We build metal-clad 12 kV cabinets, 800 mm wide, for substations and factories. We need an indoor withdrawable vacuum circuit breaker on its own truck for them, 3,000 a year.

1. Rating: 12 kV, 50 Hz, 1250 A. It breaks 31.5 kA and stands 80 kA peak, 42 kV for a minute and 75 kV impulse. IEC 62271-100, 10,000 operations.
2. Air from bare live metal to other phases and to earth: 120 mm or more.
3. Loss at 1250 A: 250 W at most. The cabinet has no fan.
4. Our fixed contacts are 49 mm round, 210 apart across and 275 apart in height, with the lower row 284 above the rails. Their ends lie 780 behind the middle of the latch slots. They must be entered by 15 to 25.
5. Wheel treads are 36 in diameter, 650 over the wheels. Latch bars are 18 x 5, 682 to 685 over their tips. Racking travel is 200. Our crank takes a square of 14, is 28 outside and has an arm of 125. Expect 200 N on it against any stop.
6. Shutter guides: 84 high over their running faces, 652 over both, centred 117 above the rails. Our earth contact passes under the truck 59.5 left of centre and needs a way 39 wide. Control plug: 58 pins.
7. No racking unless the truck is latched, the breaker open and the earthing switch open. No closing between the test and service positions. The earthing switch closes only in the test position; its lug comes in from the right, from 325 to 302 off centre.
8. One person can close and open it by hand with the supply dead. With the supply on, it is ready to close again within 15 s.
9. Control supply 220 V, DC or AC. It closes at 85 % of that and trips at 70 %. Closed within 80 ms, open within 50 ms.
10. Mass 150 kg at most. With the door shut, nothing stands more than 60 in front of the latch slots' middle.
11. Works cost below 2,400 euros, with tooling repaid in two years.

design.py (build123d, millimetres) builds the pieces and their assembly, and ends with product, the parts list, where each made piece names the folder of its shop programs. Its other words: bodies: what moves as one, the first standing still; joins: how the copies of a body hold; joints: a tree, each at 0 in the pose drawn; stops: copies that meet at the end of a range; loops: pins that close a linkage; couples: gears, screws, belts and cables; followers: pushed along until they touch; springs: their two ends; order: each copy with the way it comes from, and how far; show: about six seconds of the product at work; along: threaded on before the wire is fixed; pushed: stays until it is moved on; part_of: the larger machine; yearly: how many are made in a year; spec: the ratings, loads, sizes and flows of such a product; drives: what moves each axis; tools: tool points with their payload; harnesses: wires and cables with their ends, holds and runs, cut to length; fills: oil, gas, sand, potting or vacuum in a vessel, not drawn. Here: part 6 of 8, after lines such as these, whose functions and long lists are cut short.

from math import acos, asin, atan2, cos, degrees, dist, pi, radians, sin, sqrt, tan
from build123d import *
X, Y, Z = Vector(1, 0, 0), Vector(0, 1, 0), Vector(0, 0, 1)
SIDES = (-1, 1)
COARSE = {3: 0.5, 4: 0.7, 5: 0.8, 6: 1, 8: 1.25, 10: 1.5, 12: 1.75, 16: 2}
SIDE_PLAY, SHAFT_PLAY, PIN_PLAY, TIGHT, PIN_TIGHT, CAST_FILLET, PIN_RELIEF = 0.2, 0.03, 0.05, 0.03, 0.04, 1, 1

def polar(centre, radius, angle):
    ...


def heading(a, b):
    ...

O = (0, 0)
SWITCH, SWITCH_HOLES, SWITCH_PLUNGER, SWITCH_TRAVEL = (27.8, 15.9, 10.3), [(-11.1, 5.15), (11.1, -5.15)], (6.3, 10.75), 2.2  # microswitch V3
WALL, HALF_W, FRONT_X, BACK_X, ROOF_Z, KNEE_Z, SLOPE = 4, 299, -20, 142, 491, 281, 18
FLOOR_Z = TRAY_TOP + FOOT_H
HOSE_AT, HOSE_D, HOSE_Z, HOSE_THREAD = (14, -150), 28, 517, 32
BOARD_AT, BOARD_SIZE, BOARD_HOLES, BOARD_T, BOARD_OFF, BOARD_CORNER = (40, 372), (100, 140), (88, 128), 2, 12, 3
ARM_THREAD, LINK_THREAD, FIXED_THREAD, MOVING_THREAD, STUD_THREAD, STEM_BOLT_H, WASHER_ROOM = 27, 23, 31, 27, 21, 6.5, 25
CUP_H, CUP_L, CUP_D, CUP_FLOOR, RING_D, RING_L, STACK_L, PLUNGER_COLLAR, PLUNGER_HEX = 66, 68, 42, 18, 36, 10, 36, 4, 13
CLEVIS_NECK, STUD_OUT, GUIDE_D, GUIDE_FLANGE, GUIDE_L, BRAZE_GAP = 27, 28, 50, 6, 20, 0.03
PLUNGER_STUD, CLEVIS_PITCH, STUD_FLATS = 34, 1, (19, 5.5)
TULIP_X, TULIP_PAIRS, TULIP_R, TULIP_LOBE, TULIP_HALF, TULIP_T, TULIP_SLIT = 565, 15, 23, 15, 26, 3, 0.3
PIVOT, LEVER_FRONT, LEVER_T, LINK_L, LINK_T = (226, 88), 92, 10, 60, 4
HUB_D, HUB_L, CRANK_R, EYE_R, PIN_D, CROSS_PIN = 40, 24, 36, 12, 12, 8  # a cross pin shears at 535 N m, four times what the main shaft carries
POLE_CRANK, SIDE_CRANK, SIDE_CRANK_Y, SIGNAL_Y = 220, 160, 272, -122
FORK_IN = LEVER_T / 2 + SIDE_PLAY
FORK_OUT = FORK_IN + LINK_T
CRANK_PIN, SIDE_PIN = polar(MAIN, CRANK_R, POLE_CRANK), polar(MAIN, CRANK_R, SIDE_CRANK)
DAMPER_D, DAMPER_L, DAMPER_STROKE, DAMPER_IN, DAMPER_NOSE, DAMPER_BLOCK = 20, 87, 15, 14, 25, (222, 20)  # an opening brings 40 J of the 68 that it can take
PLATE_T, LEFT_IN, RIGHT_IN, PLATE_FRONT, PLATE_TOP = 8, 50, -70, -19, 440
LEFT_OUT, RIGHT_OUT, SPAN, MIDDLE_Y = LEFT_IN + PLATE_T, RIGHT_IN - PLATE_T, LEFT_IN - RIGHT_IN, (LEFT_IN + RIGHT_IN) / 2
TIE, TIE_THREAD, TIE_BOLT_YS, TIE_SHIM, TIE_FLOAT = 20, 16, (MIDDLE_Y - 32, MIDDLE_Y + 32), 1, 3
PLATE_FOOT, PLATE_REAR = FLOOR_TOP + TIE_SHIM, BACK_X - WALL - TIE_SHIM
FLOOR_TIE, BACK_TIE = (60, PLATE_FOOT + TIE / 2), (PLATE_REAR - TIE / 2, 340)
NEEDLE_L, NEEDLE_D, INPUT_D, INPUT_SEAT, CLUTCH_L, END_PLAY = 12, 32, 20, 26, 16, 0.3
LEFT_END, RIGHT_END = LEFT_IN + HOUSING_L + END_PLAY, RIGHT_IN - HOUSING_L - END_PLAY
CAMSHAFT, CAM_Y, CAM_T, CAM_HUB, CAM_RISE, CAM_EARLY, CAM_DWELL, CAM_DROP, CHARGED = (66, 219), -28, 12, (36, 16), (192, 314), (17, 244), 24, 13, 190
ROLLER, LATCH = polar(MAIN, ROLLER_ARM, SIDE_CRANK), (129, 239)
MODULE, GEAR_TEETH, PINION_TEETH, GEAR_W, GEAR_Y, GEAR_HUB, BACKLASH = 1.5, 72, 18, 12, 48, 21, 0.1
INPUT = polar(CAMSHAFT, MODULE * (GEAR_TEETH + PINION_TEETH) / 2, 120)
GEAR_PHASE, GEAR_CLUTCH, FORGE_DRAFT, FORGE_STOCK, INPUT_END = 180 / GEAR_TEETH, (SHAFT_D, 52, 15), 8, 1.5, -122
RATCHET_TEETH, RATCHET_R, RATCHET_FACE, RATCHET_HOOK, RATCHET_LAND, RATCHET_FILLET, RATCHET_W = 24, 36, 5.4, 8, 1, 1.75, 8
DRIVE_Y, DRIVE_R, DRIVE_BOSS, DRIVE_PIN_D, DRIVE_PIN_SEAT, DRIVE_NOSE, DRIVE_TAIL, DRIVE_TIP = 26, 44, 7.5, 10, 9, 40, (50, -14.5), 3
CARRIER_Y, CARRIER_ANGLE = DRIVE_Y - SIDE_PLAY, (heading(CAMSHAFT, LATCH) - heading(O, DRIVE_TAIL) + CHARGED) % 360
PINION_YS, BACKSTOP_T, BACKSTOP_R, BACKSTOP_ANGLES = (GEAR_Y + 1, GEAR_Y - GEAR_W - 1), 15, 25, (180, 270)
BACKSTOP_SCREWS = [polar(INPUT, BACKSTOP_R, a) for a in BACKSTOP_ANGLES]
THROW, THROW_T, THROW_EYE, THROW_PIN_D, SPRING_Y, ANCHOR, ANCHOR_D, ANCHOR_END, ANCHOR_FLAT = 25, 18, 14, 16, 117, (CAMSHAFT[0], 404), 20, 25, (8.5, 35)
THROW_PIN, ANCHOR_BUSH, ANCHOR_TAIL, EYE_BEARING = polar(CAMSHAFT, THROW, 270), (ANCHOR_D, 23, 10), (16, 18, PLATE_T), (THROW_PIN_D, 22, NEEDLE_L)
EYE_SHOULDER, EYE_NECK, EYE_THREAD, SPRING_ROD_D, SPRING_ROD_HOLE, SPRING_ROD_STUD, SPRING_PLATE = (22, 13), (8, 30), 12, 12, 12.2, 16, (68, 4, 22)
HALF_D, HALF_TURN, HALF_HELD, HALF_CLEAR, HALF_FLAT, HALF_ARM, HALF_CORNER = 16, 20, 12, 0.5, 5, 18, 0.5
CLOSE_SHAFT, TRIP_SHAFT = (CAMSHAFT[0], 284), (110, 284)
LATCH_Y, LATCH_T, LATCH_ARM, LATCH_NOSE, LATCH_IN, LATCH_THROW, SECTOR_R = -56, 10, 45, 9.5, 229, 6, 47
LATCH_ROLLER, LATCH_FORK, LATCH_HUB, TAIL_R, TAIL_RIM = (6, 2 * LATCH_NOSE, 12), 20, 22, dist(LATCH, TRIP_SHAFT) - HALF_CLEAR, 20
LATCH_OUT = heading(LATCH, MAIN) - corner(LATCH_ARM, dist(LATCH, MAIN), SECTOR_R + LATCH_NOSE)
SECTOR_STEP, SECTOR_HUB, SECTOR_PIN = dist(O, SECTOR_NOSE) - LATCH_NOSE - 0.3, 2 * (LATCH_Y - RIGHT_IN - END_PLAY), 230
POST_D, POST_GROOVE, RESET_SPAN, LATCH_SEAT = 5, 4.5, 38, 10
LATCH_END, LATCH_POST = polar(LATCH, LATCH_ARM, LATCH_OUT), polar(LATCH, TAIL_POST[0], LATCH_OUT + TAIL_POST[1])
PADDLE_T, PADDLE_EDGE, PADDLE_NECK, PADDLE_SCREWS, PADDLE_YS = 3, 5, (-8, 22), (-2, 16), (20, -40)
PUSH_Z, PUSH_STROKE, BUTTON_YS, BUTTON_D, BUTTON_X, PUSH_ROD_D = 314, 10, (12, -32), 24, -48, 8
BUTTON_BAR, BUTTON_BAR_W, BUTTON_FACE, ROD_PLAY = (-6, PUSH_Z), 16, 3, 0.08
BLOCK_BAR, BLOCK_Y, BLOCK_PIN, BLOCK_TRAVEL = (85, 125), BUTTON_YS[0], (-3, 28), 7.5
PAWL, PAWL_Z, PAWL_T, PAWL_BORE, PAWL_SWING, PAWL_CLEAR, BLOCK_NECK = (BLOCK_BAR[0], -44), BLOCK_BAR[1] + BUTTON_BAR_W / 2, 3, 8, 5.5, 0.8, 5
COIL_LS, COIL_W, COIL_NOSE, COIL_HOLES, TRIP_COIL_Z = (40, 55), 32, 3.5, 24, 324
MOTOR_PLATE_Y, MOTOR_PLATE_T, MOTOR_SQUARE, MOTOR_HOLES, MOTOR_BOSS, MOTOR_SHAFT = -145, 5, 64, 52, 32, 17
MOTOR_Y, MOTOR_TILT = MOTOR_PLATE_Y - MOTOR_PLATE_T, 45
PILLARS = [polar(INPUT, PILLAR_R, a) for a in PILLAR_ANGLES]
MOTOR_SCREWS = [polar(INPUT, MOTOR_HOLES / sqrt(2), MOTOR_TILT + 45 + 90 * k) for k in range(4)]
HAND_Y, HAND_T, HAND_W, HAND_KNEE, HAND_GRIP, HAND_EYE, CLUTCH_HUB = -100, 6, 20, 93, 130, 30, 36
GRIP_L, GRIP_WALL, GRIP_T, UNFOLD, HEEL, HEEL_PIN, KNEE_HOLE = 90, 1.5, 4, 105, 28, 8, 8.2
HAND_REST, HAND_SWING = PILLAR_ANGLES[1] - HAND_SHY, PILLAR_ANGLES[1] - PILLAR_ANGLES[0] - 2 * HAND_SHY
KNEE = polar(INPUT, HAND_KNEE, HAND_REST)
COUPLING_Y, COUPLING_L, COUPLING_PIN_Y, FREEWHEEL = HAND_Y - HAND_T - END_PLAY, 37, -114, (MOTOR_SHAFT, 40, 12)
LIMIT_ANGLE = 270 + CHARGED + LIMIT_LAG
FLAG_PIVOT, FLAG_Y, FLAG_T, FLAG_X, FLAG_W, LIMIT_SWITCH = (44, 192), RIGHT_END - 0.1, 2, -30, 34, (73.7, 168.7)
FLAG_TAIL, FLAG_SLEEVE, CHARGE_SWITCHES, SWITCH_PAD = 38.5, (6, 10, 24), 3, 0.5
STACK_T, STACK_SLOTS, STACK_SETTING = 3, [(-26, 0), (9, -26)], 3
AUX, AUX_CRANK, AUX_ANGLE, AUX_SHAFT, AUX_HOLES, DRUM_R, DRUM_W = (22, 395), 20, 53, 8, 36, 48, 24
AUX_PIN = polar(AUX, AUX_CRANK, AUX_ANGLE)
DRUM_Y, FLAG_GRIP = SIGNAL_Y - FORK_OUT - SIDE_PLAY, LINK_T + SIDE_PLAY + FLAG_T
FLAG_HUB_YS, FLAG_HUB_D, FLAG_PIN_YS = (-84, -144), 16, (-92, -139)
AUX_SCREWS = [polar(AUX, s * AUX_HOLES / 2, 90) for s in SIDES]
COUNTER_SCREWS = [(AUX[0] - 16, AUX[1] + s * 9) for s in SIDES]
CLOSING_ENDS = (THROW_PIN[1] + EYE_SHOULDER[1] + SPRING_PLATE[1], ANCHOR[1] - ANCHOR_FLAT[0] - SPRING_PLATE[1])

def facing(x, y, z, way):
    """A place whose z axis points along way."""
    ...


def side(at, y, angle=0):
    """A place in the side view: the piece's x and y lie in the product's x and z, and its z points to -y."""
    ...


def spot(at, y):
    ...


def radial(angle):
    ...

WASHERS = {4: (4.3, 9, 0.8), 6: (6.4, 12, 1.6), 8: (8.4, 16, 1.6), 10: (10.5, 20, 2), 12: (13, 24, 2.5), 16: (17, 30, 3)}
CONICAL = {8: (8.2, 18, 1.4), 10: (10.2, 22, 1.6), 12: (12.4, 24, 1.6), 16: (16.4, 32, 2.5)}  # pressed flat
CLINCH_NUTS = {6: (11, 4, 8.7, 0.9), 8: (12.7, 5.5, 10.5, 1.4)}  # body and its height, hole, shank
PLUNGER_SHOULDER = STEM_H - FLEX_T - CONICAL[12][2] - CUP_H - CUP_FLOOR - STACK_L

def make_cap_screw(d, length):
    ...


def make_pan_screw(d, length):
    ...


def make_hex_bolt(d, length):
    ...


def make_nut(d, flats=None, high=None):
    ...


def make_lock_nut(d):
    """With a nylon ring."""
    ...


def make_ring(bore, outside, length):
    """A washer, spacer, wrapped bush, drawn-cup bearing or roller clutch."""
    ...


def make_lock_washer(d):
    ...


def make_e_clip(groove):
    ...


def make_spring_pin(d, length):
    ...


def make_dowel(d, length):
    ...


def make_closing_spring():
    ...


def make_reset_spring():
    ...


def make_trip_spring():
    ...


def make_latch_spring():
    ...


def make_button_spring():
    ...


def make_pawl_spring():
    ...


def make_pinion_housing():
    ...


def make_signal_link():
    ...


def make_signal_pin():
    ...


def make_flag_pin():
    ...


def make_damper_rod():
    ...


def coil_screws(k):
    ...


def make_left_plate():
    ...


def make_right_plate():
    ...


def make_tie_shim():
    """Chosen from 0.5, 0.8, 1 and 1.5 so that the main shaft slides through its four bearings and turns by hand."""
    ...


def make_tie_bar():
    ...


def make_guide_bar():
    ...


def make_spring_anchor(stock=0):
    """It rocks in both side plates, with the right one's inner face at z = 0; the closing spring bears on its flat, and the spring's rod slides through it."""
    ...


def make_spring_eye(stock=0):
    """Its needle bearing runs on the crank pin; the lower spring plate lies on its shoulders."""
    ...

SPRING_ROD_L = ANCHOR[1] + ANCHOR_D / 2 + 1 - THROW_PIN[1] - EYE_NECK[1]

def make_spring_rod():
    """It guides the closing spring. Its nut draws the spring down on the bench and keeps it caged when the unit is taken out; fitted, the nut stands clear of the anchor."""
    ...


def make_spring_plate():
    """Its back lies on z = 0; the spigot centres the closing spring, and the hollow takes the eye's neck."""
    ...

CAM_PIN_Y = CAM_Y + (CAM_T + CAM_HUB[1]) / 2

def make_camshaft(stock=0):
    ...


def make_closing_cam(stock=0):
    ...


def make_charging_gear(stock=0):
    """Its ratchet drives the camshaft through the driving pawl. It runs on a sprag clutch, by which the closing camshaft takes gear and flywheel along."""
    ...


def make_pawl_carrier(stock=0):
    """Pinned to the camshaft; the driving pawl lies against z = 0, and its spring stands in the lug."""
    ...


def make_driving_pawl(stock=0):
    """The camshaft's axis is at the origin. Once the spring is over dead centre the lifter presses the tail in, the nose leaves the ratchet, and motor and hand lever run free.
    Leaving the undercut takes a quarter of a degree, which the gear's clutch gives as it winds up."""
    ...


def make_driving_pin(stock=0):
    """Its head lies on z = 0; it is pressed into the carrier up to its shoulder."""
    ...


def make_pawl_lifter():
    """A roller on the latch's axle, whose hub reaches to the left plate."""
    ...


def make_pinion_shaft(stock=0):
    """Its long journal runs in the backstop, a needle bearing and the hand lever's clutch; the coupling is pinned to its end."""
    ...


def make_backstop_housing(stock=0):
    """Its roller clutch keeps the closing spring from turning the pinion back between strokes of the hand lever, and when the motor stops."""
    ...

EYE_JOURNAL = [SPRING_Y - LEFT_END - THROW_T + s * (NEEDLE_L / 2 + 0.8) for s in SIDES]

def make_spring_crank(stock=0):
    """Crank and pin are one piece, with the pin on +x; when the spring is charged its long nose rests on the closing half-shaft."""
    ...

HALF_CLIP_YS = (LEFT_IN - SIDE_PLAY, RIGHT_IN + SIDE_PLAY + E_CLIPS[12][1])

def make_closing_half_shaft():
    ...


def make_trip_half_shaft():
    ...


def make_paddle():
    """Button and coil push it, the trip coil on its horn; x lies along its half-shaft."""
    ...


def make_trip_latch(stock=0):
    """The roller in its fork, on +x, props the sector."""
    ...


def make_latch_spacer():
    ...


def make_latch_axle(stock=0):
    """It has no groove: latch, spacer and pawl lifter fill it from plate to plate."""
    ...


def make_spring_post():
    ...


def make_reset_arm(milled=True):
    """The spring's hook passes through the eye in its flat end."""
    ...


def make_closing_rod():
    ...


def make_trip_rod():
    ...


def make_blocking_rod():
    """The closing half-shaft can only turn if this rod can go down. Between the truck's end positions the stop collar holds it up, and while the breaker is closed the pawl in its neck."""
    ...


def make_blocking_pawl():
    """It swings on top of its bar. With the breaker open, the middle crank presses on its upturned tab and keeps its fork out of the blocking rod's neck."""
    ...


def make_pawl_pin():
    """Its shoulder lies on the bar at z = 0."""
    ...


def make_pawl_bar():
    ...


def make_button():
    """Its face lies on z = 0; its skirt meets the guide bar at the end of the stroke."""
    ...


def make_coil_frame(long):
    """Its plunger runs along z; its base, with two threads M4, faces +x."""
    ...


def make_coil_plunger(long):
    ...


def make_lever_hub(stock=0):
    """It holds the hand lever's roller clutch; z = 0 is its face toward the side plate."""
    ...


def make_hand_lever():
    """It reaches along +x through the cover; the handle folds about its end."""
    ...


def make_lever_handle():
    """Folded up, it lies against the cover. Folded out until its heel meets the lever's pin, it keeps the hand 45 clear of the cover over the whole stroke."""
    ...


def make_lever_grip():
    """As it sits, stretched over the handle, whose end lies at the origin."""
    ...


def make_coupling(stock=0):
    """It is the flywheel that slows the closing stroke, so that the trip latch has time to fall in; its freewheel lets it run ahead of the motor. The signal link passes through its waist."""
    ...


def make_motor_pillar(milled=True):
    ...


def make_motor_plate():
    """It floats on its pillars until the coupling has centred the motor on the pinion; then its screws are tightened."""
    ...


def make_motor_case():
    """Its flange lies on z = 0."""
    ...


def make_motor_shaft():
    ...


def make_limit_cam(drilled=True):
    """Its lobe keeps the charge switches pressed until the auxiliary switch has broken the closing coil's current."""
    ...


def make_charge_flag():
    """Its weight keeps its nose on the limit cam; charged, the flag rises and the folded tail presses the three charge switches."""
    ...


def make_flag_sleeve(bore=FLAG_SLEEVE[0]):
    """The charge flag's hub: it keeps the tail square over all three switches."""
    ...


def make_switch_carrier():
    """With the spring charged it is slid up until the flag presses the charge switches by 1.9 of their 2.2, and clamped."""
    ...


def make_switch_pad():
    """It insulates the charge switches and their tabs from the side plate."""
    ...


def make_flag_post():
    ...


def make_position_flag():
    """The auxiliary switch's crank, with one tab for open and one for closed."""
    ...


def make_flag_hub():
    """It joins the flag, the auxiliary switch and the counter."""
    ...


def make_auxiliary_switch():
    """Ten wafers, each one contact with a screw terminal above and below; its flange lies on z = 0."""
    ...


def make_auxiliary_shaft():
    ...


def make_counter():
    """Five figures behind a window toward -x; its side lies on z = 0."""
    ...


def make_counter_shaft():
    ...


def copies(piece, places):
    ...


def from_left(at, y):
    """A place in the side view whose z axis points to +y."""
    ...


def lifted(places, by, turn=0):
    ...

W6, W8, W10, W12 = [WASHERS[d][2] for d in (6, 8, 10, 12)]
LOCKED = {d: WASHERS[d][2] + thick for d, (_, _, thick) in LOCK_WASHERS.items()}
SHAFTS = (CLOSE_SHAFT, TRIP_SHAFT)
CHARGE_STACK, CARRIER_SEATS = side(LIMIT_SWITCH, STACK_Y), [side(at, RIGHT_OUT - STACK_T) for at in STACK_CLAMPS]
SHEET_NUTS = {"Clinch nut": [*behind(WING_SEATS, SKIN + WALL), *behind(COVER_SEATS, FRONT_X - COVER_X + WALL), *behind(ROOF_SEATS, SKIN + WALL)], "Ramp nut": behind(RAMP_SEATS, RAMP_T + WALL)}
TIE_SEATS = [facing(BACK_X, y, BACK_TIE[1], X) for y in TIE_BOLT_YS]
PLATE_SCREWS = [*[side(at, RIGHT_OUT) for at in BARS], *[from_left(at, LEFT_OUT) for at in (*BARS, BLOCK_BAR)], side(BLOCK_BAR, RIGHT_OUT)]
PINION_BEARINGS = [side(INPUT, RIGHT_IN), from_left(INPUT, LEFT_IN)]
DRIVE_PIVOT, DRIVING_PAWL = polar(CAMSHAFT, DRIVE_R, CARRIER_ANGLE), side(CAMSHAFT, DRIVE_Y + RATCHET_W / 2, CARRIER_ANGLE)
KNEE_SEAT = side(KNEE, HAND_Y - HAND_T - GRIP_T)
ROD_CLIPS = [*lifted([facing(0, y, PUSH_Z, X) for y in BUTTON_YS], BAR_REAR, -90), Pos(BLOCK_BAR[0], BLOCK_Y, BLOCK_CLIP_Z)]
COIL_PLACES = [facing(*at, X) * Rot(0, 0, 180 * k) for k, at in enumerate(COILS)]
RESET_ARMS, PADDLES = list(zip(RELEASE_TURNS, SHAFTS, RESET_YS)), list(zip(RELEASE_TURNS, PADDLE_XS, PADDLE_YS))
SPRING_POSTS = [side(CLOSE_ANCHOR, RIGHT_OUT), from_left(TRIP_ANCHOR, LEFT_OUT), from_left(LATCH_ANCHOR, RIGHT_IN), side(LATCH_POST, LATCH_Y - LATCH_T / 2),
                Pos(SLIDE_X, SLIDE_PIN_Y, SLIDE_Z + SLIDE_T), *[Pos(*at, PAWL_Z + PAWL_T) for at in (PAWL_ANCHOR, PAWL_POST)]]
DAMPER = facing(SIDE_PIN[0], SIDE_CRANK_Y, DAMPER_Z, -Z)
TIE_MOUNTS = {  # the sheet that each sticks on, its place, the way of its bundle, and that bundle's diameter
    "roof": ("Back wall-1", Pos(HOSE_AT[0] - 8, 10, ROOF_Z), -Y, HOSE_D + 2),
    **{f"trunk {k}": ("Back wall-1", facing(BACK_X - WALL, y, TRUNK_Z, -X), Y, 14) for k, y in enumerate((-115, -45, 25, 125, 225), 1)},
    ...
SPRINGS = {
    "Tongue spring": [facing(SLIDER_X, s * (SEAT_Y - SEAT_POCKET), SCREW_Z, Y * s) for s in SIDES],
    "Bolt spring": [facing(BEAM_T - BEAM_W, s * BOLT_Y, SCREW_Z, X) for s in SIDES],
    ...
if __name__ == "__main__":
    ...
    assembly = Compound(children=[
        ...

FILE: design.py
        DAMPER * Pos(0, 0, -DAMPER_IN) * make_damper_rod(),  # Damper rod-1
        Pos(SIDE_PIN[0], SIDE_CRANK_Y, sum(DAMPER_BLOCK)) * make_nut(DAMPER_D, 30, 10),  # Damper nut-1
        # Spring mechanism
        side(O, RIGHT_IN) * make_right_plate(),  # Right plate-1
        side(O, LEFT_OUT) * make_left_plate(),  # Left plate-1
        *copies(make_tie_bar(), [side(FLOOR_TIE, MIDDLE_Y, 90), side(BACK_TIE, MIDDLE_Y)]),  # Tie bar
        *copies(make_tie_shim(), [facing(FLOOR_TIE[0], MIDDLE_Y, PLATE_FOOT, -Z), facing(BACK_X - WALL, MIDDLE_Y, BACK_TIE[1], -X)]),  # Tie shim
        side(BUTTON_BAR, MIDDLE_Y) * make_guide_bar(),  # Guide bar-1
        side(BLOCK_BAR, MIDDLE_Y, 90) * make_pawl_bar(),  # Pawl bar-1
        from_left(ANCHOR, RIGHT_IN) * make_spring_anchor(),  # Spring anchor-1
        from_left(ANCHOR, LEFT_IN + (PLATE_T - ANCHOR_BUSH[2]) / 2) * make_ring(*ANCHOR_BUSH),  # Anchor bush-1
        side(ANCHOR, RIGHT_IN) * make_ring(*ANCHOR_TAIL),  # Anchor tail bush-1
        side(ANCHOR, RIGHT_OUT - SIDE_PLAY, 270) * make_e_clip(12),  # Anchor clip-1
        *copies(make_cap_screw(8, 20), PLATE_SCREWS),  # Plate screw
        *copies(make_hex_bolt(10, 20), [facing(FLOOR_TIE[0], y, FLOOR_Z, -Z) for y in TIE_BOLT_YS]),  # Floor bolt
        *copies(make_ring(*WASHERS[10]), TIE_SEATS),  # Back washer
        *copies(make_lock_washer(10), lifted(TIE_SEATS, W10)),  # Back lock washer
        *copies(make_cap_screw(10, 25), lifted(TIE_SEATS, LOCKED[10])),  # Back bolt
        side(CAMSHAFT, 0) * make_camshaft(),  # Camshaft-1
        side(CAMSHAFT, CAM_Y) * make_closing_cam(),  # Closing cam-1
        facing(*spot(CAMSHAFT, CAM_PIN_Y), X) * make_spring_pin(CROSS_PIN, 35),  # Cam pin-1
        side(CAMSHAFT, GEAR_Y, GEAR_PHASE) * make_charging_gear(),  # Charging gear-1
        side(CAMSHAFT, GEAR_Y) * make_ring(*GEAR_CLUTCH),  # Gear clutch-1
        side(CAMSHAFT, CARRIER_Y, CARRIER_ANGLE) * make_pawl_carrier(),  # Pawl carrier-1
        DRIVING_PAWL * make_driving_pawl(),  # Driving pawl-1
        side(DRIVE_PIVOT, DRIVE_Y + RATCHET_W + SIDE_PLAY) * make_driving_pin(),  # Driving pin-1
        *copies(make_pawl_spring(), SPRINGS["Pawl spring"]),  # Pawl spring
        from_left(LATCH, DRIVE_Y) * make_pawl_lifter(),  # Pawl lifter-1
        side(CAMSHAFT, LEFT_END, 270) * make_spring_crank(),  # Spring crank-1
        from_left(THROW_PIN, LEFT_END + THROW_T + EYE_JOURNAL[1]) * make_e_clip(12),  # Crank pin clip-1
        side(THROW_PIN, SPRING_Y) * make_spring_eye(),  # Spring eye-1
        side(THROW_PIN, SPRING_Y + NEEDLE_L / 2) * make_ring(*EYE_BEARING),  # Eye bearing-1
        Pos(ANCHOR[0], SPRING_Y, THROW_PIN[1] + EYE_NECK[1]) * make_spring_rod(),  # Spring rod-1
        Pos(ANCHOR[0], SPRING_Y, THROW_PIN[1] + EYE_NECK[1] + SPRING_ROD_L) * make_ring(*WASHERS[10]),  # Spring rod washer-1
        Pos(ANCHOR[0], SPRING_Y, THROW_PIN[1] + EYE_NECK[1] + SPRING_ROD_L + W10) * make_lock_nut(10),  # Spring rod nut-1
        *copies(make_spring_plate(), [facing(ANCHOR[0], SPRING_Y, z + s * SPRING_PLATE[1], Z * -s) for z, s in zip(CLOSING_ENDS, SIDES)]),  # Spring plate
        *copies(make_closing_spring(), SPRINGS["Closing spring"]),  # Closing spring
        side(CAMSHAFT, RIGHT_END, LIMIT_ANGLE) * make_limit_cam(),  # Limit cam-1
        side(FLAG_PIVOT, FLAG_Y) * make_charge_flag(),  # Charge flag-1
        side(FLAG_PIVOT, FLAG_Y) * make_flag_sleeve(),  # Flag sleeve-1
        side(FLAG_PIVOT, RIGHT_OUT) * make_flag_post(),  # Flag post-1
        side(LIMIT_SWITCH, RIGHT_OUT) * make_switch_carrier(),  # Switch carrier-1
        *copies(make_ring(*WASHERS[4]), CARRIER_SEATS),  # Carrier washer
        *copies(make_cap_screw(4, 12), lifted(CARRIER_SEATS, WASHERS[4][2])),  # Carrier screw
        side(LIMIT_SWITCH, RIGHT_OUT - STACK_T) * make_switch_pad(),  # Switch pad-1
        *copies(make_pan_screw(3, 35), [CHARGE_STACK * Pos(*at, CHARGE_SWITCHES * SWITCH[2]) for at in SWITCH_HOLES]),  # Stack screw
        # Charging drive
        side(INPUT, 0) * make_pinion_shaft(),  # Pinion shaft-1
        *copies(make_pinion_housing(), PINION_BEARINGS),  # Pinion housing
        *copies(make_ring(INPUT_D, INPUT_SEAT, NEEDLE_L), PINION_BEARINGS),  # Pinion bearing
        *copies(make_ring(INPUT_D, INPUT_SEAT, CLUTCH_L), [side(INPUT, y) for y in (RIGHT_END, RIGHT_IN + CLUTCH_L)]),  # Roller clutch
        side(INPUT, RIGHT_IN + BACKSTOP_T) * make_backstop_housing(),  # Backstop housing-1
        *copies(make_cap_screw(6, 20), [side(at, RIGHT_OUT) for at in BACKSTOP_SCREWS]),  # Backstop screw
        side(INPUT, RIGHT_END) * make_lever_hub(),  # Lever hub-1
        side(INPUT, HAND_Y, HAND_REST) * make_hand_lever(),  # Hand lever-1
        side(polar(KNEE, -HEEL, HAND_REST), HAND_Y) * make_dowel(HEEL_PIN, HAND_T + GRIP_T),  # Heel pin-1
        side(KNEE, HAND_Y - HAND_T, 90) * make_lever_handle(),  # Lever handle-1
        KNEE_SEAT * make_ring(*CONICAL[8]),  # Knee washer-1
        KNEE_SEAT * Pos(0, 0, CONICAL[8][2]) * make_hex_bolt(8, 25),  # Knee bolt-1
        from_left(KNEE, HAND_Y) * make_lock_nut(8),  # Knee nut-1
        side(polar(KNEE, HAND_GRIP, 90), HAND_Y - HAND_T, 180) * make_lever_grip(),  # Lever grip-1
        side(INPUT, COUPLING_Y) * make_coupling(),  # Coupling-1
        facing(*spot(INPUT, COUPLING_PIN_Y), X) * make_spring_pin(5, 60),  # Coupling pin-1
        from_left(INPUT, COUPLING_Y - COUPLING_L) * make_ring(*FREEWHEEL),  # Freewheel-1
        *copies(make_motor_pillar(), [side(at, RIGHT_OUT) for at in PILLARS]),  # Motor pillar
        side(O, MOTOR_PLATE_Y) * make_motor_plate(),  # Motor plate-1
        *copies(make_ring(*WASHERS[6]), [side(at, MOTOR_Y) for at in PILLARS]),  # Pillar washer
        *copies(make_cap_screw(6, 16), [side(at, MOTOR_Y - W6) for at in PILLARS]),  # Pillar screw
        side(INPUT, MOTOR_Y, MOTOR_TILT) * make_motor_case(),  # Motor case-1
        side(INPUT, MOTOR_Y) * make_motor_shaft(),  # Motor shaft-1
        *copies(make_cap_screw(5, 12), [from_left(at, MOTOR_PLATE_Y) for at in MOTOR_SCREWS + AUX_SCREWS]),  # Unit screw
        # Latches, buttons and coils
        side(CLOSE_SHAFT, 0) * make_closing_half_shaft(),  # Closing half shaft-1
        side(TRIP_SHAFT, 0, -HALF_HELD) * make_trip_half_shaft(),  # Trip half shaft-1
        *copies(make_ring(HALF_D, HALF_D + 2, PLATE_T), [side(at, y) for y in (RIGHT_IN, LEFT_OUT) for at in SHAFTS]),  # Half shaft bush
        *copies(make_e_clip(12), [side(at, y, 270) for at in SHAFTS for y in HALF_CLIP_YS]),  # Half shaft clip
        *copies(make_paddle(), [turn * facing(x, y, CLOSE_SHAFT[1], X) for turn, x, y in PADDLES]),  # Paddle
        *copies(make_cap_screw(4, 12), [turn * facing(x, y + v, CLOSE_SHAFT[1], -X) for turn, x, y in PADDLES for v in PADDLE_SCREWS]),  # Paddle screw
        *copies(make_reset_arm(), [turn * Pos(spot(at, y)) for turn, at, y in RESET_ARMS]),  # Reset arm
        *copies(make_spring_post(), SPRING_POSTS),  # Spring post
        *copies(make_reset_spring(), SPRINGS["Reset spring"]),  # Reset spring
        *copies(make_trip_spring(), SPRINGS["Trip spring"]),  # Trip spring
        side(LATCH, LATCH_Y, LATCH_OUT) * make_trip_latch(),  # Trip latch-1
        *copies(make_ring(PIN_D, PIN_D + 2, LEVER_T), [facing(*spot(LATCH, LATCH_Y + s * SECTOR_HUB / 2), Y * -s) for s in SIDES]),  # Latch bush
        side(LATCH_END, LATCH_Y + LATCH_ROLLER[2] / 2) * make_ring(LATCH_ROLLER[0] + SHAFT_PLAY, *LATCH_ROLLER[1:]),  # Latch roller-1
        side(LATCH_END, LATCH_Y + LATCH_FORK / 2) * make_dowel(LATCH_ROLLER[0], LATCH_FORK),  # Latch pin-1
        side(LATCH, DRIVE_Y - SIDE_PLAY) * make_latch_spacer(),  # Latch spacer-1
        side(LATCH, 0) * make_latch_axle(),  # Latch axle-1
        *copies(make_latch_spring(), SPRINGS["Latch spring"]),  # Latch spring
        facing(0, BUTTON_YS[0], PUSH_Z, X) * make_closing_rod(),  # Closing rod-1
        facing(0, BUTTON_YS[1], PUSH_Z, X) * make_trip_rod(),  # Trip rod-1
        facing(BUTTON_X, BUTTON_YS[0], PUSH_Z, X) * make_button(),  # Closing button-1
        facing(BUTTON_X, BUTTON_YS[1], PUSH_Z, X) * make_button(),  # Trip button-1
        *copies(make_button_spring(), SPRINGS["Button spring"]),  # Button spring
        *copies(make_e_clip(6), ROD_CLIPS),  # Rod clip
        COIL_PLACES[0] * make_coil_frame(COIL_LS[0]),  # Release coil-1
        COIL_PLACES[0] * make_coil_plunger(COIL_LS[0]),  # Release plunger-1
        COIL_PLACES[1] * make_coil_frame(COIL_LS[1]),  # Trip coil-1
        COIL_PLACES[1] * make_coil_plunger(COIL_LS[1]),  # Trip plunger-1
        *copies(make_cap_screw(4, 12), [*[from_left(at, LEFT_OUT) for at in coil_screws(0)], *[side(at, RIGHT_OUT) for at in coil_screws(1)]]),  # Coil screw
        facing(CLOSE_SHAFT[0] + BLOCK_PIN[0], BLOCK_Y, CLOSE_SHAFT[1], X) * make_dowel(POST_D, BLOCK_PIN[1]),  # Blocking pin-1
        Pos(BLOCK_BAR[0], BLOCK_Y, 0) * make_blocking_rod(),  # Blocking rod-1
        Pos(*PAWL, PAWL_Z) * make_blocking_pawl(),  # Blocking pawl-1
        Pos(*PAWL, PAWL_Z) * make_pawl_pin(),  # Pawl pin-1
        # Position flag, auxiliary switch and counter
        side(SIDE_PIN, SIGNAL_Y - FORK_IN, heading(SIDE_PIN, AUX_PIN)) * make_signal_link(),  # Signal link-1
        from_left(SIDE_PIN, SIGNAL_Y - FORK_OUT) * make_signal_pin(),  # Signal pin-1
        side(AUX_PIN, SIGNAL_Y - FORK_IN) * make_flag_pin(),  # Flag pin-1
        side(AUX, DRUM_Y) * make_position_flag(),  # Position flag-1
        side(AUX, FLAG_HUB_YS[0]) * make_flag_hub(),  # Flag hub-1
        *copies(make_spring_pin(3, FLAG_HUB_D), [facing(*spot(AUX, y), X) for y in FLAG_PIN_YS]),  # Flag hub pin
        side(AUX, MOTOR_Y) * make_auxiliary_switch(),  # Auxiliary switch-1
        side(AUX, MOTOR_Y) * make_auxiliary_shaft(),  # Auxiliary shaft-1
        side(AUX, RIGHT_IN) * make_counter(),  # Counter-1
        side(AUX, RIGHT_IN) * make_counter_shaft(),  # Counter shaft-1
        *copies(make_cap_screw(4, 12), [side(at, RIGHT_OUT) for at in COUNTER_SCREWS]),  # Counter screw
    ])


# ================================================================ Pieces


def made(material, finish, *names, **words):
    return {name: {"folder": name.lower().replace(" ", "_"), "material": material, "finish": finish, **words} for name in names}


def bought(what, *names, **words):
    return {name: {"bought": what, **words} for name in names}


def thread(male, d, start, end, at=O, pitch=None):
    return {"male": male, "d": d, "pitch": pitch or COARSE[d], "from": [*at, start], "to": [*at, end]}


S235, S355, DC01, C45, TURNED, CASE, ALLOY = "mild steel S235", "structural steel S355", "steel DC01", "steel C45", "free-cutting steel 11SMnPb30", "case-hardening steel 16MnCr5", "alloy steel 42CrMo4"
GREY, RED, ZINC, BLACK, BRIGHT, SILVER = "#4a525e paint", "#9c2226 plastic", "zinc steel", "blackened steel", "bright steel", "silver"
YELLOW = {"material": "steel", "finish": "yellow zinc steel"}
STEEL = {"material": "steel", "finish": BRIGHT}
SPRUNG = {"material": "spring steel", "finish": BLACK}
LINED = {"material": "mild steel strip with sintered bronze and PTFE lining", "finish": "tin-plated steel"}
MICROSWITCH = "snap-action microswitch V3 with blow-out magnet, plunger, 5 A 250 V DC, tabs 4.8"
SHOCK_ABSORBER = "industrial shock absorber M20 x 1.5, stroke 15, 73 N m"
GEAR_MOTOR = "DC gear motor 220 V 70 W, gearbox 64 square, 22 rpm, 22 N m"
SOLENOID = "push solenoid 220 V DC 330 W, 40 long, short duty, stroke 10, with return spring"  # 40 N at 85 % of its voltage; the release takes 28 N
TRIP_SOLENOID = "push solenoid 220 V DC 330 W, short duty, stroke 10, with return spring"  # 32 N at 70 % of its voltage; the release takes 21 N
ROTARY_SWITCH = "rotary auxiliary switch, 10 contacts, 5 make and 5 break, 220 V 10 A"
STROKE_COUNTER = "mechanical stroke counter, 5 figures, shaft 8"
COIL_THREADS = [{**thread(False, 4, 0, 0), "from": [COIL_W / 2, 0, s * COIL_HOLES / 2], "to": [COIL_W / 2 - 4, 0, s * COIL_HOLES / 2]} for s in SIDES]

PIECES = {
    # Racking truck
    **made("zinc", "zinc", "Beam cap"),
    **made(S235, ZINC, "Tray", "Beam boss", "Crank gate", "Limit plate", "Switch rail", "Guard bar"),
    **made(S355, ZINC, "Beam", "Apron", "Slide rib", "Lock rib", "Nut yoke", "Lock plate", "Lock finger", "Earthing slide"),
    **made(S235, "chrome", "Handle"),
    **made(C45, ZINC, "Wheel", "Tongue", "Lead screw", "Crank spigot", "Stop collar"),
    **made("bolt steel 23MnB4", ZINC, "Axle"),
    **made("bronze CuSn12", "bronze", "Racking nut"),
    **made("acetal (POM)", "black plastic", "Tongue slider", "Spring seat", "Lock pivot"),
    **made(TURNED, ZINC, "Lock stop", "Slide post", "Locking bolt", "Gate guide"),
    **made(S235, ZINC, "Rail spacer", "Guard spacer", "Tail bush"),
    **made("copper ETP", "tin-plated copper", "Earth bar"),
    **made("spring steel", BLACK, "Tongue spring", "Bolt spring", "Lock spring", "Reset spring", "Trip spring", "Latch spring", "Pawl spring", "Button spring", "Opening spring", "Closing spring"),
    **bought("wrapped composite bush 16 x 18 x 15", "Wheel bush", grams=6, **LINED),
    **bought("flanged composite bush 16 x 18 x 12, flange 24", "Thrust bush", grams=6.3, **LINED),
    **bought(MICROSWITCH, "Microswitch", material="pbt", finish="black plastic", grams=6.1),
    **bought(MICROSWITCH, "Microswitch plunger", material="pbt", finish="red plastic", grams=0.1),
    # Frame, shields and cover
    **made("cold-heading steel C10C", GREY, "Foot"),
    **made(S235, GREY, "Floor", "Right cheek", "Left cheek", "Back wall", "Deck", "Bearing rib", "Pivot lug", "Cover spacer"),
    **made(S235, GREY, "Damper block", threads=[thread(False, DAMPER_D, 0, DAMPER_BLOCK[1], pitch=1.5)]),
    **made(DC01, GREY, "Right wing", "Left wing", "Top shield", "Front cover", "Plug holder"),
    **made(DC01, ZINC, "Shutter ramp"),
    **made("FR4", "green plastic", "Control board"),
    **bought("hole plug 42 mm, dished head 50, panel 4", "Hole plug", material="nylon", finish="white plastic", grams=4),
    **bought("heavy-duty control plug, 58 pins 250 V 16 A, with hood", "Control plug", material="PC", finish="dark grey plastic", grams=480),
    **bought("conduit elbow M32 x 1.5 for hose 28", "Hose elbow", material="nylon", finish="black plastic", grams=40, threads=[thread(True, HOSE_THREAD, 0, -12, pitch=1.5)]),
    **bought("gland lock nut M32 x 1.5", "Elbow nut", material="nylon", finish="black plastic", grams=2, threads=[thread(False, HOSE_THREAD, 0, 5, pitch=1.5)]),
    **bought("self-adhesive cable tie mount 19 x 19", "Tie mount", material="nylon", finish="white plastic", grams=1),
    **bought("male-female hexagon standoff M4 x 12 + 4, 7 across flats, brass", "Board standoff", material="brass", finish="brass", grams=3.9,
             threads=[thread(True, 4, 0, -WALL), thread(False, 4, BOARD_OFF, BOARD_OFF - 7.5)]),
    # Poles and contact arms
    **made("cast epoxy", RED, "Pole body", "Arm sleeve", "Pull rod"),
    **made("brass C360", "brass", "Foot insert"),
    **made("copper ETP", SILVER, "Upper terminal", "Lower terminal", "Contact arm", "Tulip finger"),
    **made("laminated busbar copper", "copper", "Flexible link"),
    **made("ceramic Al2O3", "white ceramic", "Envelope"),
    **made("stainless steel 304L", "stainless steel", "End cap", "Vapour shield", "End shield"),
    **made("stainless steel 316L", "stainless steel", "Bellows"),
    **made("stainless steel 304", "stainless steel", "Tulip ring"),
    **made("silicone LSR", "grey rubber", "Jacket"),
    **made("copper OFHC", "copper", "Fixed stem", "Centre flange"),
    **made("copper OFHC", "copper", "Moving stem", threads=[thread(False, 12, 0, MOVING_THREAD)]),
    **made("copper-chromium contact", "copper", "Fixed contact", "Moving contact"),
    **made("bronze CuSn12", "bronze", "Guide bush"),
    **made(C45, ZINC, "Plunger", threads=[thread(True, 12, PLUNGER_SHOULDER + PLUNGER_STUD, PLUNGER_SHOULDER + 3)]),
    **made(C45, ZINC, "Spring cup", threads=[thread(False, RING_D, CUP_L, CUP_L - RING_L, pitch=1.5)]),
    **made(C45, ZINC, "Ring nut", threads=[thread(True, RING_D, 0, RING_L, pitch=1.5)]),
    **made(C45, ZINC, "Rod insert", threads=[thread(False, 12, 0, STUD_THREAD, pitch=CLEVIS_PITCH)]),
    **made(C45, ZINC, "Clevis", threads=[thread(True, 12, CLEVIS_NECK + STUD_OUT, CLEVIS_NECK + 2, pitch=CLEVIS_PITCH)]),
    **made(ALLOY, BLACK, "Wipe pin"),
    **bought("getter ring 50 x 42 x 1, zirconium alloy on nickel", "Getter", material="nickel", finish="grey metal", grams=4),

    **bought("stack of 16 disc springs DIN 2093 A, 31.5 x 16.3 x 1.75", "Contact spring", grams=125, **SPRUNG),
    **bought("garter spring 5.4 x 1, free ring 58.5 at the coils' middle, non-magnetic stainless", "Garter spring", material="stainless spring steel", finish="stainless steel", grams=16),
    # Main shaft, linkage and spring mechanism
    **made("hardened shaft steel", BRIGHT, "Main shaft"),
    **made(CASE, BRIGHT, "Camshaft"),
    **made(ALLOY, BRIGHT, "Closing half shaft", "Trip half shaft", "Latch axle", "Stop pin", "Spring anchor"),
    **made(CASE, BLACK, "Closing cam", "Cam roller", "Latch sector", "Trip latch", "Spring crank", "Pinion shaft", "Charging gear", "Link pin", "Roller pin", "Signal pin", "Flag pin"),
    **made(CASE, BLACK, "Driving pawl", "Driving pin", "Pawl lifter"),
    **made(C45, BLACK, "Shaft housing", "Pinion housing"),
    **made("bronze CuSn12", "bronze", "Spring thimble"),
    **made(C45, ZINC, "Crank", "Roller lever", "Pole lever", "Coupling", "Pawl carrier", "Spring plate"),
    **made(C45, ZINC, "Spring rod", threads=[thread(True, 8, -2, 2 - EYE_THREAD), thread(True, 10, SPRING_ROD_L + 2.4, SPRING_ROD_L + SPRING_ROD_STUD)]),
    **made(S355, ZINC, "Spring eye", threads=[{**thread(False, 8, 0, 0), "from": [0, EYE_NECK[1], 0], "to": [0, EYE_NECK[1] - EYE_THREAD, 0]}]),
    **made(S355, ZINC, "Toggle link", "Hand lever", "Lever handle", "Blocking pawl", "Paddle", "Lever hub", "Backstop housing", "Spring hanger"),
    **made(S235, ZINC, "Left plate", "Tie bar", "Guide bar", "Pawl bar", "Motor plate", "Signal link", "Flag hub", "Flag sleeve", "Switch carrier", "Shaft spacer", "Latch spacer"),
    **made(S235, ZINC, "Right plate", threads=[*[thread(False, 8, PLATE_T, 0, at) for at in PILLARS], thread(False, 5, PLATE_T, 0, FLAG_PIVOT)]),
    **made(DC01, ZINC, "Charge flag", "Position flag", "Tie shim"),
    **made(TURNED, ZINC, "Spring post", "Reset arm", "Closing rod", "Trip rod", "Blocking rod", "Pawl pin"),
    **made(TURNED, ZINC, "Motor pillar", threads=[thread(True, 8, 0, -PLATE_T)]),
    **made(TURNED, ZINC, "Flag post", threads=[thread(True, 5, 0, -PLATE_T)]),
    **made("acetal (POM)", "white plastic", "Limit cam"),
    **made("PC V0", "grey plastic", "Switch pad"),
    **made("ABS", "green plastic", "Closing button", folder="button"),
    **made("ABS", "red plastic", "Trip button", folder="button"),
    **bought("push-on vinyl grip for flat bar 20 x 4, 90 long", "Lever grip", material="soft PVC", finish="black rubber", grams=9),
    **bought("drawn cup needle bearing HK2512, 25 x 32 x 12", "Shaft bearing", grams=20, **STEEL),
    **bought("drawn cup needle bearing HK2012, 20 x 26 x 12", "Pinion bearing", grams=14, **STEEL),
    **bought("drawn cup roller clutch HF2016, 20 x 26 x 16, 28.5 N m", "Roller clutch", grams=17, **STEEL),
    **bought("sprag freewheel CSK17, 17 x 40 x 12, 30 N m", "Freewheel", grams=70, **STEEL),
    **bought("sprag freewheel CSK25, 25 x 52 x 15, 85 N m", "Gear clutch", grams=140, **STEEL),
    **bought("drawn cup needle bearing HK1612, 16 x 22 x 12", "Eye bearing", grams=12, **STEEL),
    **bought("sealed needle track roller NATV6-PP, 6 x 19 x 12", "Latch roller", grams=21, **STEEL),
    **bought("hardened dowel pin ISO 8734, 6 x 20", "Latch pin", material="hardened steel", finish=BRIGHT, grams=4.4),
    **bought("wrapped composite bush 20 x 23 x 10", "Anchor bush", grams=7.5, **LINED),
    **bought("wrapped composite bush 12 x 14 x 10", "Lever bush", "Latch bush", grams=3.06, **LINED),
    **bought("wrapped composite bush 16 x 18 x 8", "Half shaft bush", "Anchor tail bush", grams=3.2, **LINED),
    **bought(SHOCK_ABSORBER, "Damper body", material="steel", finish=BLACK, grams=147, threads=[thread(True, DAMPER_D, -3, 8 - DAMPER_L, pitch=1.5)]),
    **bought(SHOCK_ABSORBER, "Damper rod", material="hardened steel", finish="chrome", grams=17.5),
    **bought(GEAR_MOTOR, "Motor case", material="steel", finish="black paint", grams=1450,
             threads=[thread(False, 5, 0, 10, (a * MOTOR_HOLES / 2, b * MOTOR_HOLES / 2)) for a in SIDES for b in SIDES]),
    **bought(GEAR_MOTOR, "Motor shaft", grams=78, **STEEL),
    **bought(SOLENOID, "Release coil", material="steel", finish=ZINC, grams=170, threads=COIL_THREADS),
    **bought(SOLENOID, "Release plunger", grams=27, **STEEL),
    **bought(TRIP_SOLENOID, "Trip coil", material="steel", finish=ZINC, grams=230, threads=COIL_THREADS),
    **bought(TRIP_SOLENOID, "Trip plunger", grams=40, **STEEL),
    **bought(ROTARY_SWITCH, "Auxiliary switch", material="PC", finish="grey plastic", grams=320, threads=[thread(False, 5, 0, 8, (0, s * AUX_HOLES / 2)) for s in SIDES]),
    **bought(ROTARY_SWITCH, "Auxiliary shaft", grams=16, **STEEL),
    **bought(STROKE_COUNTER, "Counter", material="ABS", finish="black plastic", grams=90, threads=[thread(False, 4, 0, -6, (x - AUX[0], z - AUX[1])) for x, z in COUNTER_SCREWS]),
    **bought(STROKE_COUNTER, "Counter shaft", grams=19, **STEEL),
    # Fasteners; in truck, mechanism and pull rods, each thread without a lock washer or lock nut is set with thread locker
    **bought("spring pin ISO 8752 3 x 16", "Flag hub pin", grams=0.5, **SPRUNG),
    **bought("spring pin ISO 8752 5 x 24", "Spigot pin", grams=2.2, **SPRUNG),
    **bought("spring pin ISO 8752 5 x 35", "Collar pin", grams=3.2, **SPRUNG),
    **bought("spring pin ISO 8752 5 x 60", "Coupling pin", grams=5.5, **SPRUNG),
    **bought("spring pin ISO 8752 8 x 35", "Cam pin", grams=7.8, **SPRUNG),
    **bought("spring pin ISO 8752 8 x 40", "Hub pin", grams=8.9, **SPRUNG),
    **bought("ISO2338 5x28", "Blocking pin"),
    **bought("ISO2338 8x10", "Heel pin"),
    **bought("ISO7045 M3x35", "Stack screw"),
    **bought("ISO4762 M4x12", "Paddle screw", "Coil screw", "Counter screw", "Carrier screw"),
    **bought("ISO4762 M5x12", "Unit screw"),
    **bought("ISO4762 M6x12", "Roof screw", **YELLOW),
    **bought("ISO4762 M6x14", "Wing fixing screw", **YELLOW),
    **bought("ISO4762 M6x14", "Rail bolt", finish=ZINC),
    **bought("ISO4762 M6x16", "Pillar screw", "Shield bolt", **YELLOW),
    **bought("ISO4762 M6x20", "Backstop screw", finish=ZINC),
    **bought("fully threaded socket cap screw M6, 60 long, class 8.8", "Hanger screw", grams=13, threads=[thread(True, 6, -2, -60)], **YELLOW),
    **bought("ISO4762 M6x25", "Guard screw", "Flange screw", finish=ZINC),
    **bought("ISO4762 M8x20", "Plate screw"),
    **bought("ISO4762 M10x20", "Pole bolt", **YELLOW),
    **bought("ISO4762 M10x25", "Back bolt", **YELLOW),
    **bought("ISO4762 M10x30", "Link bolt"),
    **bought("ISO4762 M12x20", "Truck bolt"),
    **bought("ISO4762 M12x50", "Stem bolt"),
    **bought("ISO4762 M16x50", "Arm bolt"),
    **bought("ISO10642 M4x12", "Post screw"),
    **bought("ISO4017 M8x16", "Ramp bolt", **YELLOW),
    **bought("ISO4017 M8x25", "Knee bolt"),
    **bought("ISO4017 M10x20", "Floor bolt"),
    **bought("ISO7045 M3x25", "Switch screw"),
    **bought("ISO7045 M4x8", "Board screw"),
    **bought("ISO7045 M5x12", "Beam screw"),
    **bought("ISO7045 M5x14", "Handle screw"),
    **bought("ISO7045 M5x16", "Earth screw", "Gate screw"),
    **bought("ISO7045 M6x16", "Pivot screw"),
    **bought("ISO7045 M6x25", "Cover screw"),
    **bought("ISO4032 M5", "Earth nut"),
    **bought("ISO4032 M6", "Pivot nut", "Hanger nut"),
    **bought("ISO4032 M6", "Shield nut", **YELLOW),
    **bought("ISO4032 M8", "Earth bar nut"),
    **bought("ISO4032 M10", "Axle nut", "Wipe nut"),
    **bought("ISO7040 M5", "Rail stud nut"),
    **bought("ISO7040 M6", "Rail nut", "Guard nut"),
    **bought("ISO7040 M8", "Knee nut"),
    **bought("ISO7040 M10", "Spring rod nut"),
    **bought("CLINCH M6", "Clinch nut"),
    **bought("self-clinching nut M8, body 12.7 x 5.5, for a hole of 10.5", "Ramp nut", material="steel", finish=ZINC, grams=3.7, threads=[thread(False, 8, CLINCH_NUTS[8][1], -CLINCH_NUTS[8][3])]),
    **bought("STUD M5x20", "Rail stud"),
    **bought("STUD M8x20", "Earth bar stud"),
    **bought("ISO4035 M12x1", "Clevis nut"),
    **bought("ISO4035 M20x1.5", "Damper nut"),
    **bought("ISO7089 M4", "Carrier washer"),
    **bought("ISO7089 M6", "Guard washer", "Hanger washer", "Pillar washer"),
    **bought("ISO7089 M6", "Wing washer", "Shield washer", **YELLOW),
    **bought("ISO7089 M8", "Ramp washer", **YELLOW),
    **bought("ISO7089 M10", "Pole washer", "Back washer", **YELLOW),
    **bought("ISO7089 M10", "Spring rod washer"),
    **bought("ISO7089 M12", "Truck washer"),
    **bought("ISO7089 M16", "Axle washer"),
    **bought("spring lock washer M6, DIN 7980, square section, 6.1 x 9.9 x 1.6", "Wing lock washer", "Shield lock washer", grams=0.5, **YELLOW),
    **bought("spring lock washer M8, DIN 7980, square section, 8.1 x 12.7 x 2", "Ramp lock washer", grams=1, **YELLOW),
    **bought("spring lock washer M10, DIN 7980, square section, 10.2 x 16 x 2.5", "Back lock washer", "Axle lock washer", grams=2, **YELLOW),
    **bought("toothed lock washer M6, DIN 6797 A, 6.4 x 11 x 0.7", "Cover washer", material="spring steel", finish=ZINC, grams=0.3),  # it bites through the paint and earths the cover
    **bought("conical spring washer NF E 25-511, 8.2 x 18 x 1.4", "Earth bar washer", "Knee washer", grams=2.2, **SPRUNG),
    **bought("conical spring washer NF E 25-511, 10.2 x 22 x 1.6", "Link washer", "Wipe washer", grams=3.7, **SPRUNG),
    **bought("conical spring washer NF E 25-511, 12.4 x 24 x 1.6", "Stem washer", "Plunger washer", grams=4.2, **SPRUNG),
    **bought("conical spring washer NF E 25-511, 16.4 x 32 x 2.5", "Arm washer", grams=11.6, **SPRUNG),
    **bought("DIN6799 4", "Post clip", "Bolt clip"),
    **bought("DIN6799 6", "Rod clip"),
    **bought("DIN6799 9", "Pin clip"),
    **bought("DIN6799 12", "Half shaft clip", "Anchor clip", "Crank pin clip"),
}


# ================================================================ Order of assembly


def no(name, *numbers):
    """Copies by their numbers; the only one if none is given."""
    return [f"{name}-{k}" for k in numbers or (1,)]


def every(name, last, first=1):
    return no(name, *range(first, last + 1))


def each(k, *names):
    return [f"{name}-{k}" for name in names]


def xyz(vector):
    return [round(c, 4) + 0.0 for c in vector]


def put(what, *moves, **words):
    """A step; the moves lead from its place outward."""
    way = {"from": xyz(moves[0].normalized()), "travel": round(moves[0].length, 2)} if len(moves) == 1 else {"path": [xyz(m) for m in moves]} if moves else {}
    return {"put": [what] if isinstance(what, str) else what, **way, **words}


def aside(name, steps, *moves, **words):
    """A group that is built on the bench, and the step that fits it."""
    return [{"group": name, "steps": steps}, put(f"@{name}", *moves, **words)]


def fitted(steps):
    return [name for step in steps for name in (fitted(step["steps"]) if "group" in step else step["put"]) if name[0] != "@"]


PHASES, PAIR = (1, 2, 3), (1, 2)
SOLENOIDS = {"closing": each(1, "Release coil", "Release plunger"), "trip": each(1, "Trip coil", "Trip plunger")}


def pinned(k, *way_out, clip_from=-X):
    """A link pin and its clip; those of the third pole go in from the other side."""
    return [put(f"Link pin-{k}", Y * (26 if k % 3 else -26), *way_out), put(f"Pin clip-{k}", clip_from * 16)]


def past_flange(s):
    """The way out to the front from a place beside a cheek."""
    return X * -50, Y * (-20 * s), X * -120


def mounts_on(*sheets):
    return [put(f"Tie mount-{k}", place.z_axis.direction * 50) for k, (sheet, place, *_) in enumerate(TIE_MOUNTS.values(), 1) if sheet in sheets]


CLINCHED = {"Right cheek-1": [*no("Clinch nut", 1, 2, 5, 6), *no("Ramp nut", 1, 2)], "Left cheek-1": [*no("Clinch nut", 3, 4, 7, 8), *no("Ramp nut", 3, 4)], "Back wall-1": no("Clinch nut", 9, 10)}


def with_nuts(sheet, way_out):
    """A sheet of the frame gets its nuts under the press before it is welded in."""
    nuts = [put(f"{name}-{k}", place.z_axis.direction * 10) for name, places in SHEET_NUTS.items() for k, place in enumerate(places, 1) if f"{name}-{k}" in CLINCHED[sheet]]
    return aside(sheet[:-2].lower(), [put(sheet), *nuts], way_out)


def housed(kind, k, way_out):
    """A needle bearing is pressed into its housing, and that into the plate."""
    return aside(f"{kind.lower()} bearing {k}", [put(f"{kind} housing-{k}"), put(f"{kind} bearing-{k}", way_out.normalized() * -15)], way_out)


def release_steps(k, kind, way_out):
    return aside(f"release {k}", [put(f"{kind} half shaft-1"), put(f"Paddle-{k}", way_out * 10), put(no("Paddle screw", 2 * k - 1, 2 * k), way_out * 15)], Y * 30)


def pole_steps(k):
    fixed_end = [put(f"Fixed stem-{k}"), put(f"End shield-{k + 3}", Z * -90), put(f"Getter-{k}", Z * 90), put(f"Fixed contact-{k}", Z * -10), put(f"End cap-{k + 3}", Z * 90)]
    moving_end = [put(f"Moving stem-{k}"), put(f"Moving contact-{k}", Z * 10), put(f"End shield-{k}", Z * -90), put(f"Bellows-{k}", Z * -90), put(f"End cap-{k}", Z * -90)]
    rod = [put(f"Spring cup-{k}"), put(f"Rod insert-{k}", Z * -30), put(f"Pull rod-{k}", in_place="poured"), put(f"Contact spring-{k}", Z * 60), put(f"Plunger-{k}", Z * 70),
           put(f"Ring nut-{k}", Z * 70), put(f"Plunger washer-{k}", Z * 40)]
    shield = [put(f"Centre flange-{k}"), put(f"Vapour shield-{k}", Z * 30)]  # brazed first, on a jig that sets the shield's height
    return [put(f"Envelope-{k}"), *aside(f"shield {k}", shield, Z * 30), put(f"Envelope-{k + 3}", Z * 50),
            *aside(f"fixed end {k}", fixed_end, Z * 80), *aside(f"moving end {k}", moving_end, Z * -80),
            put(f"Guide bush-{k}", Z * -50), put(f"Jacket-{k}", in_place="poured"),  # the jacket is injected round the sealed interrupter
            put(f"Upper terminal-{k}", Z * 30), put(f"Stem washer-{k}", Z * 30), put(f"Stem bolt-{k}", Z * 60), put(f"Lower terminal-{k}", X * 60),
            put(every("Foot insert", 4 * k, 4 * k - 3), Z * -30), put(f"Pole body-{k}", in_place="poured"),
            put(f"Flexible link-{k}", Z * -180), put(f"Link washer-{k}", Z * -160), put(f"Link bolt-{k}", Z * -180), *aside(f"rod {k}", rod, Z * -220),
            *aside(f"clevis {k}", [put(f"Clevis-{k}"), put(f"Clevis nut-{k}", Z * 30)], Z * -30)]


def arm_steps(k):
    count = 2 * TULIP_PAIRS
    fingers = [put(f"Tulip finger-{count * (k - 1) + j + 1}", Z.rotate(Axis.X, 360 * (j // 2) / TULIP_PAIRS) * 20) for j in range(count)]
    return [put(f"Contact arm-{k}"), put(no("Tulip ring", 2 * k - 1, 2 * k), X * 20), *fingers,
            *[put(name, in_place="opened") for name in every("Garter spring", 4 * k, 4 * k - 3)]]  # the rings stay closed and are stretched over the fingers


FRAME_STEPS = [
    put("Floor-1"), put(every("Foot", 4), Z * -30), put(every("Bearing rib", 2), Z * 30), put(every("Pivot lug", 6), Z * 30), put("Damper block-1", Y * 30), put("Deck-1", Z * 30),
    *with_nuts("Back wall-1", Z * 140), *with_nuts("Right cheek-1", Y * -40), *with_nuts("Left cheek-1", Y * 40), *housed("Shaft", 1, Y * -90), *housed("Shaft", 2, Y * 90),
    *[step for k in PHASES for step in (*aside(f"lever {k}", [put(f"Pole lever-{k}"), put(f"Lever bush-{k}", Y * 15)], X * -130, Z * 20, X * -200), *pinned(k))],
    put(each(1, "Damper body", "Damper rod"), Z * 50, Y * -30, X * -140), put("Damper nut-1", Z * 60, Y * -30, X * -140),
    *mounts_on("Back wall-1", "Right cheek-1", "Floor-1"), put(every("Board standoff", 4), Y * -30), put("Control board-1", Y * -30, X * -130), put(every("Board screw", 4), Y * -30),
    put("Earth screw-1", Y * -20), put("Earth nut-1", Y * 15, *past_flange(-1)),
    # The hanger stays on its screw's last turns until the slack opening spring is hooked on; then it is drawn up, and the nut locks the screw
    put("Hanger washer-1", Z * 10), put("Hanger screw-1", Z * 65), put("Hanger nut-1", Z * -60, X * -150), put("Spring hanger-1", Z * -45, X * -150),
]
CARRIER_STEPS = [put("Pawl carrier-1"), put("Pawl spring-1", radial(CARRIER_ANGLE) * 15), put("Driving pawl-1", radial(CARRIER_ANGLE) * 30), put("Driving pin-1", Y * 20)]
CAM_STEPS = [
    put("Camshaft-1"), *aside("pawl carrier", CARRIER_STEPS, Y * -140), put("Hub pin-10", radial(CARRIER_ANGLE - 90) * 45), put("Closing cam-1", Y * -100), put("Cam pin-1", X * 50),
    *aside("gear", [put("Charging gear-1"), put("Gear clutch-1", Y * 20)], Y * 70),
]
SPRING_STEPS = [
    put("Spring eye-1"), put("Eye bearing-1", Y * 15), put("Spring rod-1", Z * 15),
    *[put(name, Z * 240) for name in ("Spring plate-1", "Closing spring-1", "Spring plate-2", "Spring anchor-1")], put("Spring rod washer-1", Z * 20), put("Spring rod nut-1", Z * 20),
]
LATCH_STEPS = [
    put("Trip latch-1"), put("Latch bush-1", Y * -15), put("Latch bush-2", Y * 15), put("Latch roller-1", radial(LATCH_OUT) * 20), put("Latch pin-1", Y * 25), put("Spring post-4", Y * -15),
]
LEFT_STEPS = [
    put("Left plate-1"), *housed("Shaft", 5, Y * 20), *housed("Shaft", 6, Y * 20), *housed("Pinion", 2, Y * 20), put([*no("Half shaft bush", 3, 4), "Anchor bush-1", "Spring post-2"], Y * 20),
    put(SOLENOIDS["closing"], Y * -20), put(no("Coil screw", 1, 2), Y * 20),
]
MOTOR_STEPS = [
    put("Motor plate-1"), put(each(1, "Motor case", "Motor shaft"), Y * -30), put(each(1, "Auxiliary switch", "Auxiliary shaft"), Y * -30), put(every("Unit screw", 6), Y * 20),
    *mounts_on("Auxiliary switch-1"),
    *aside("coupling", [put("Coupling-1"), put("Freewheel-1", Y * -20)], Y * 25),
    *aside("position flag", [put("Flag hub-1"), put("Position flag-1", Y * -20)], Y * 25), put("Flag hub pin-2", X * -20),
    put("Signal link-1", X * 60), put("Flag pin-1", Y * 60), put("Pin clip-12", Z * 30),
]
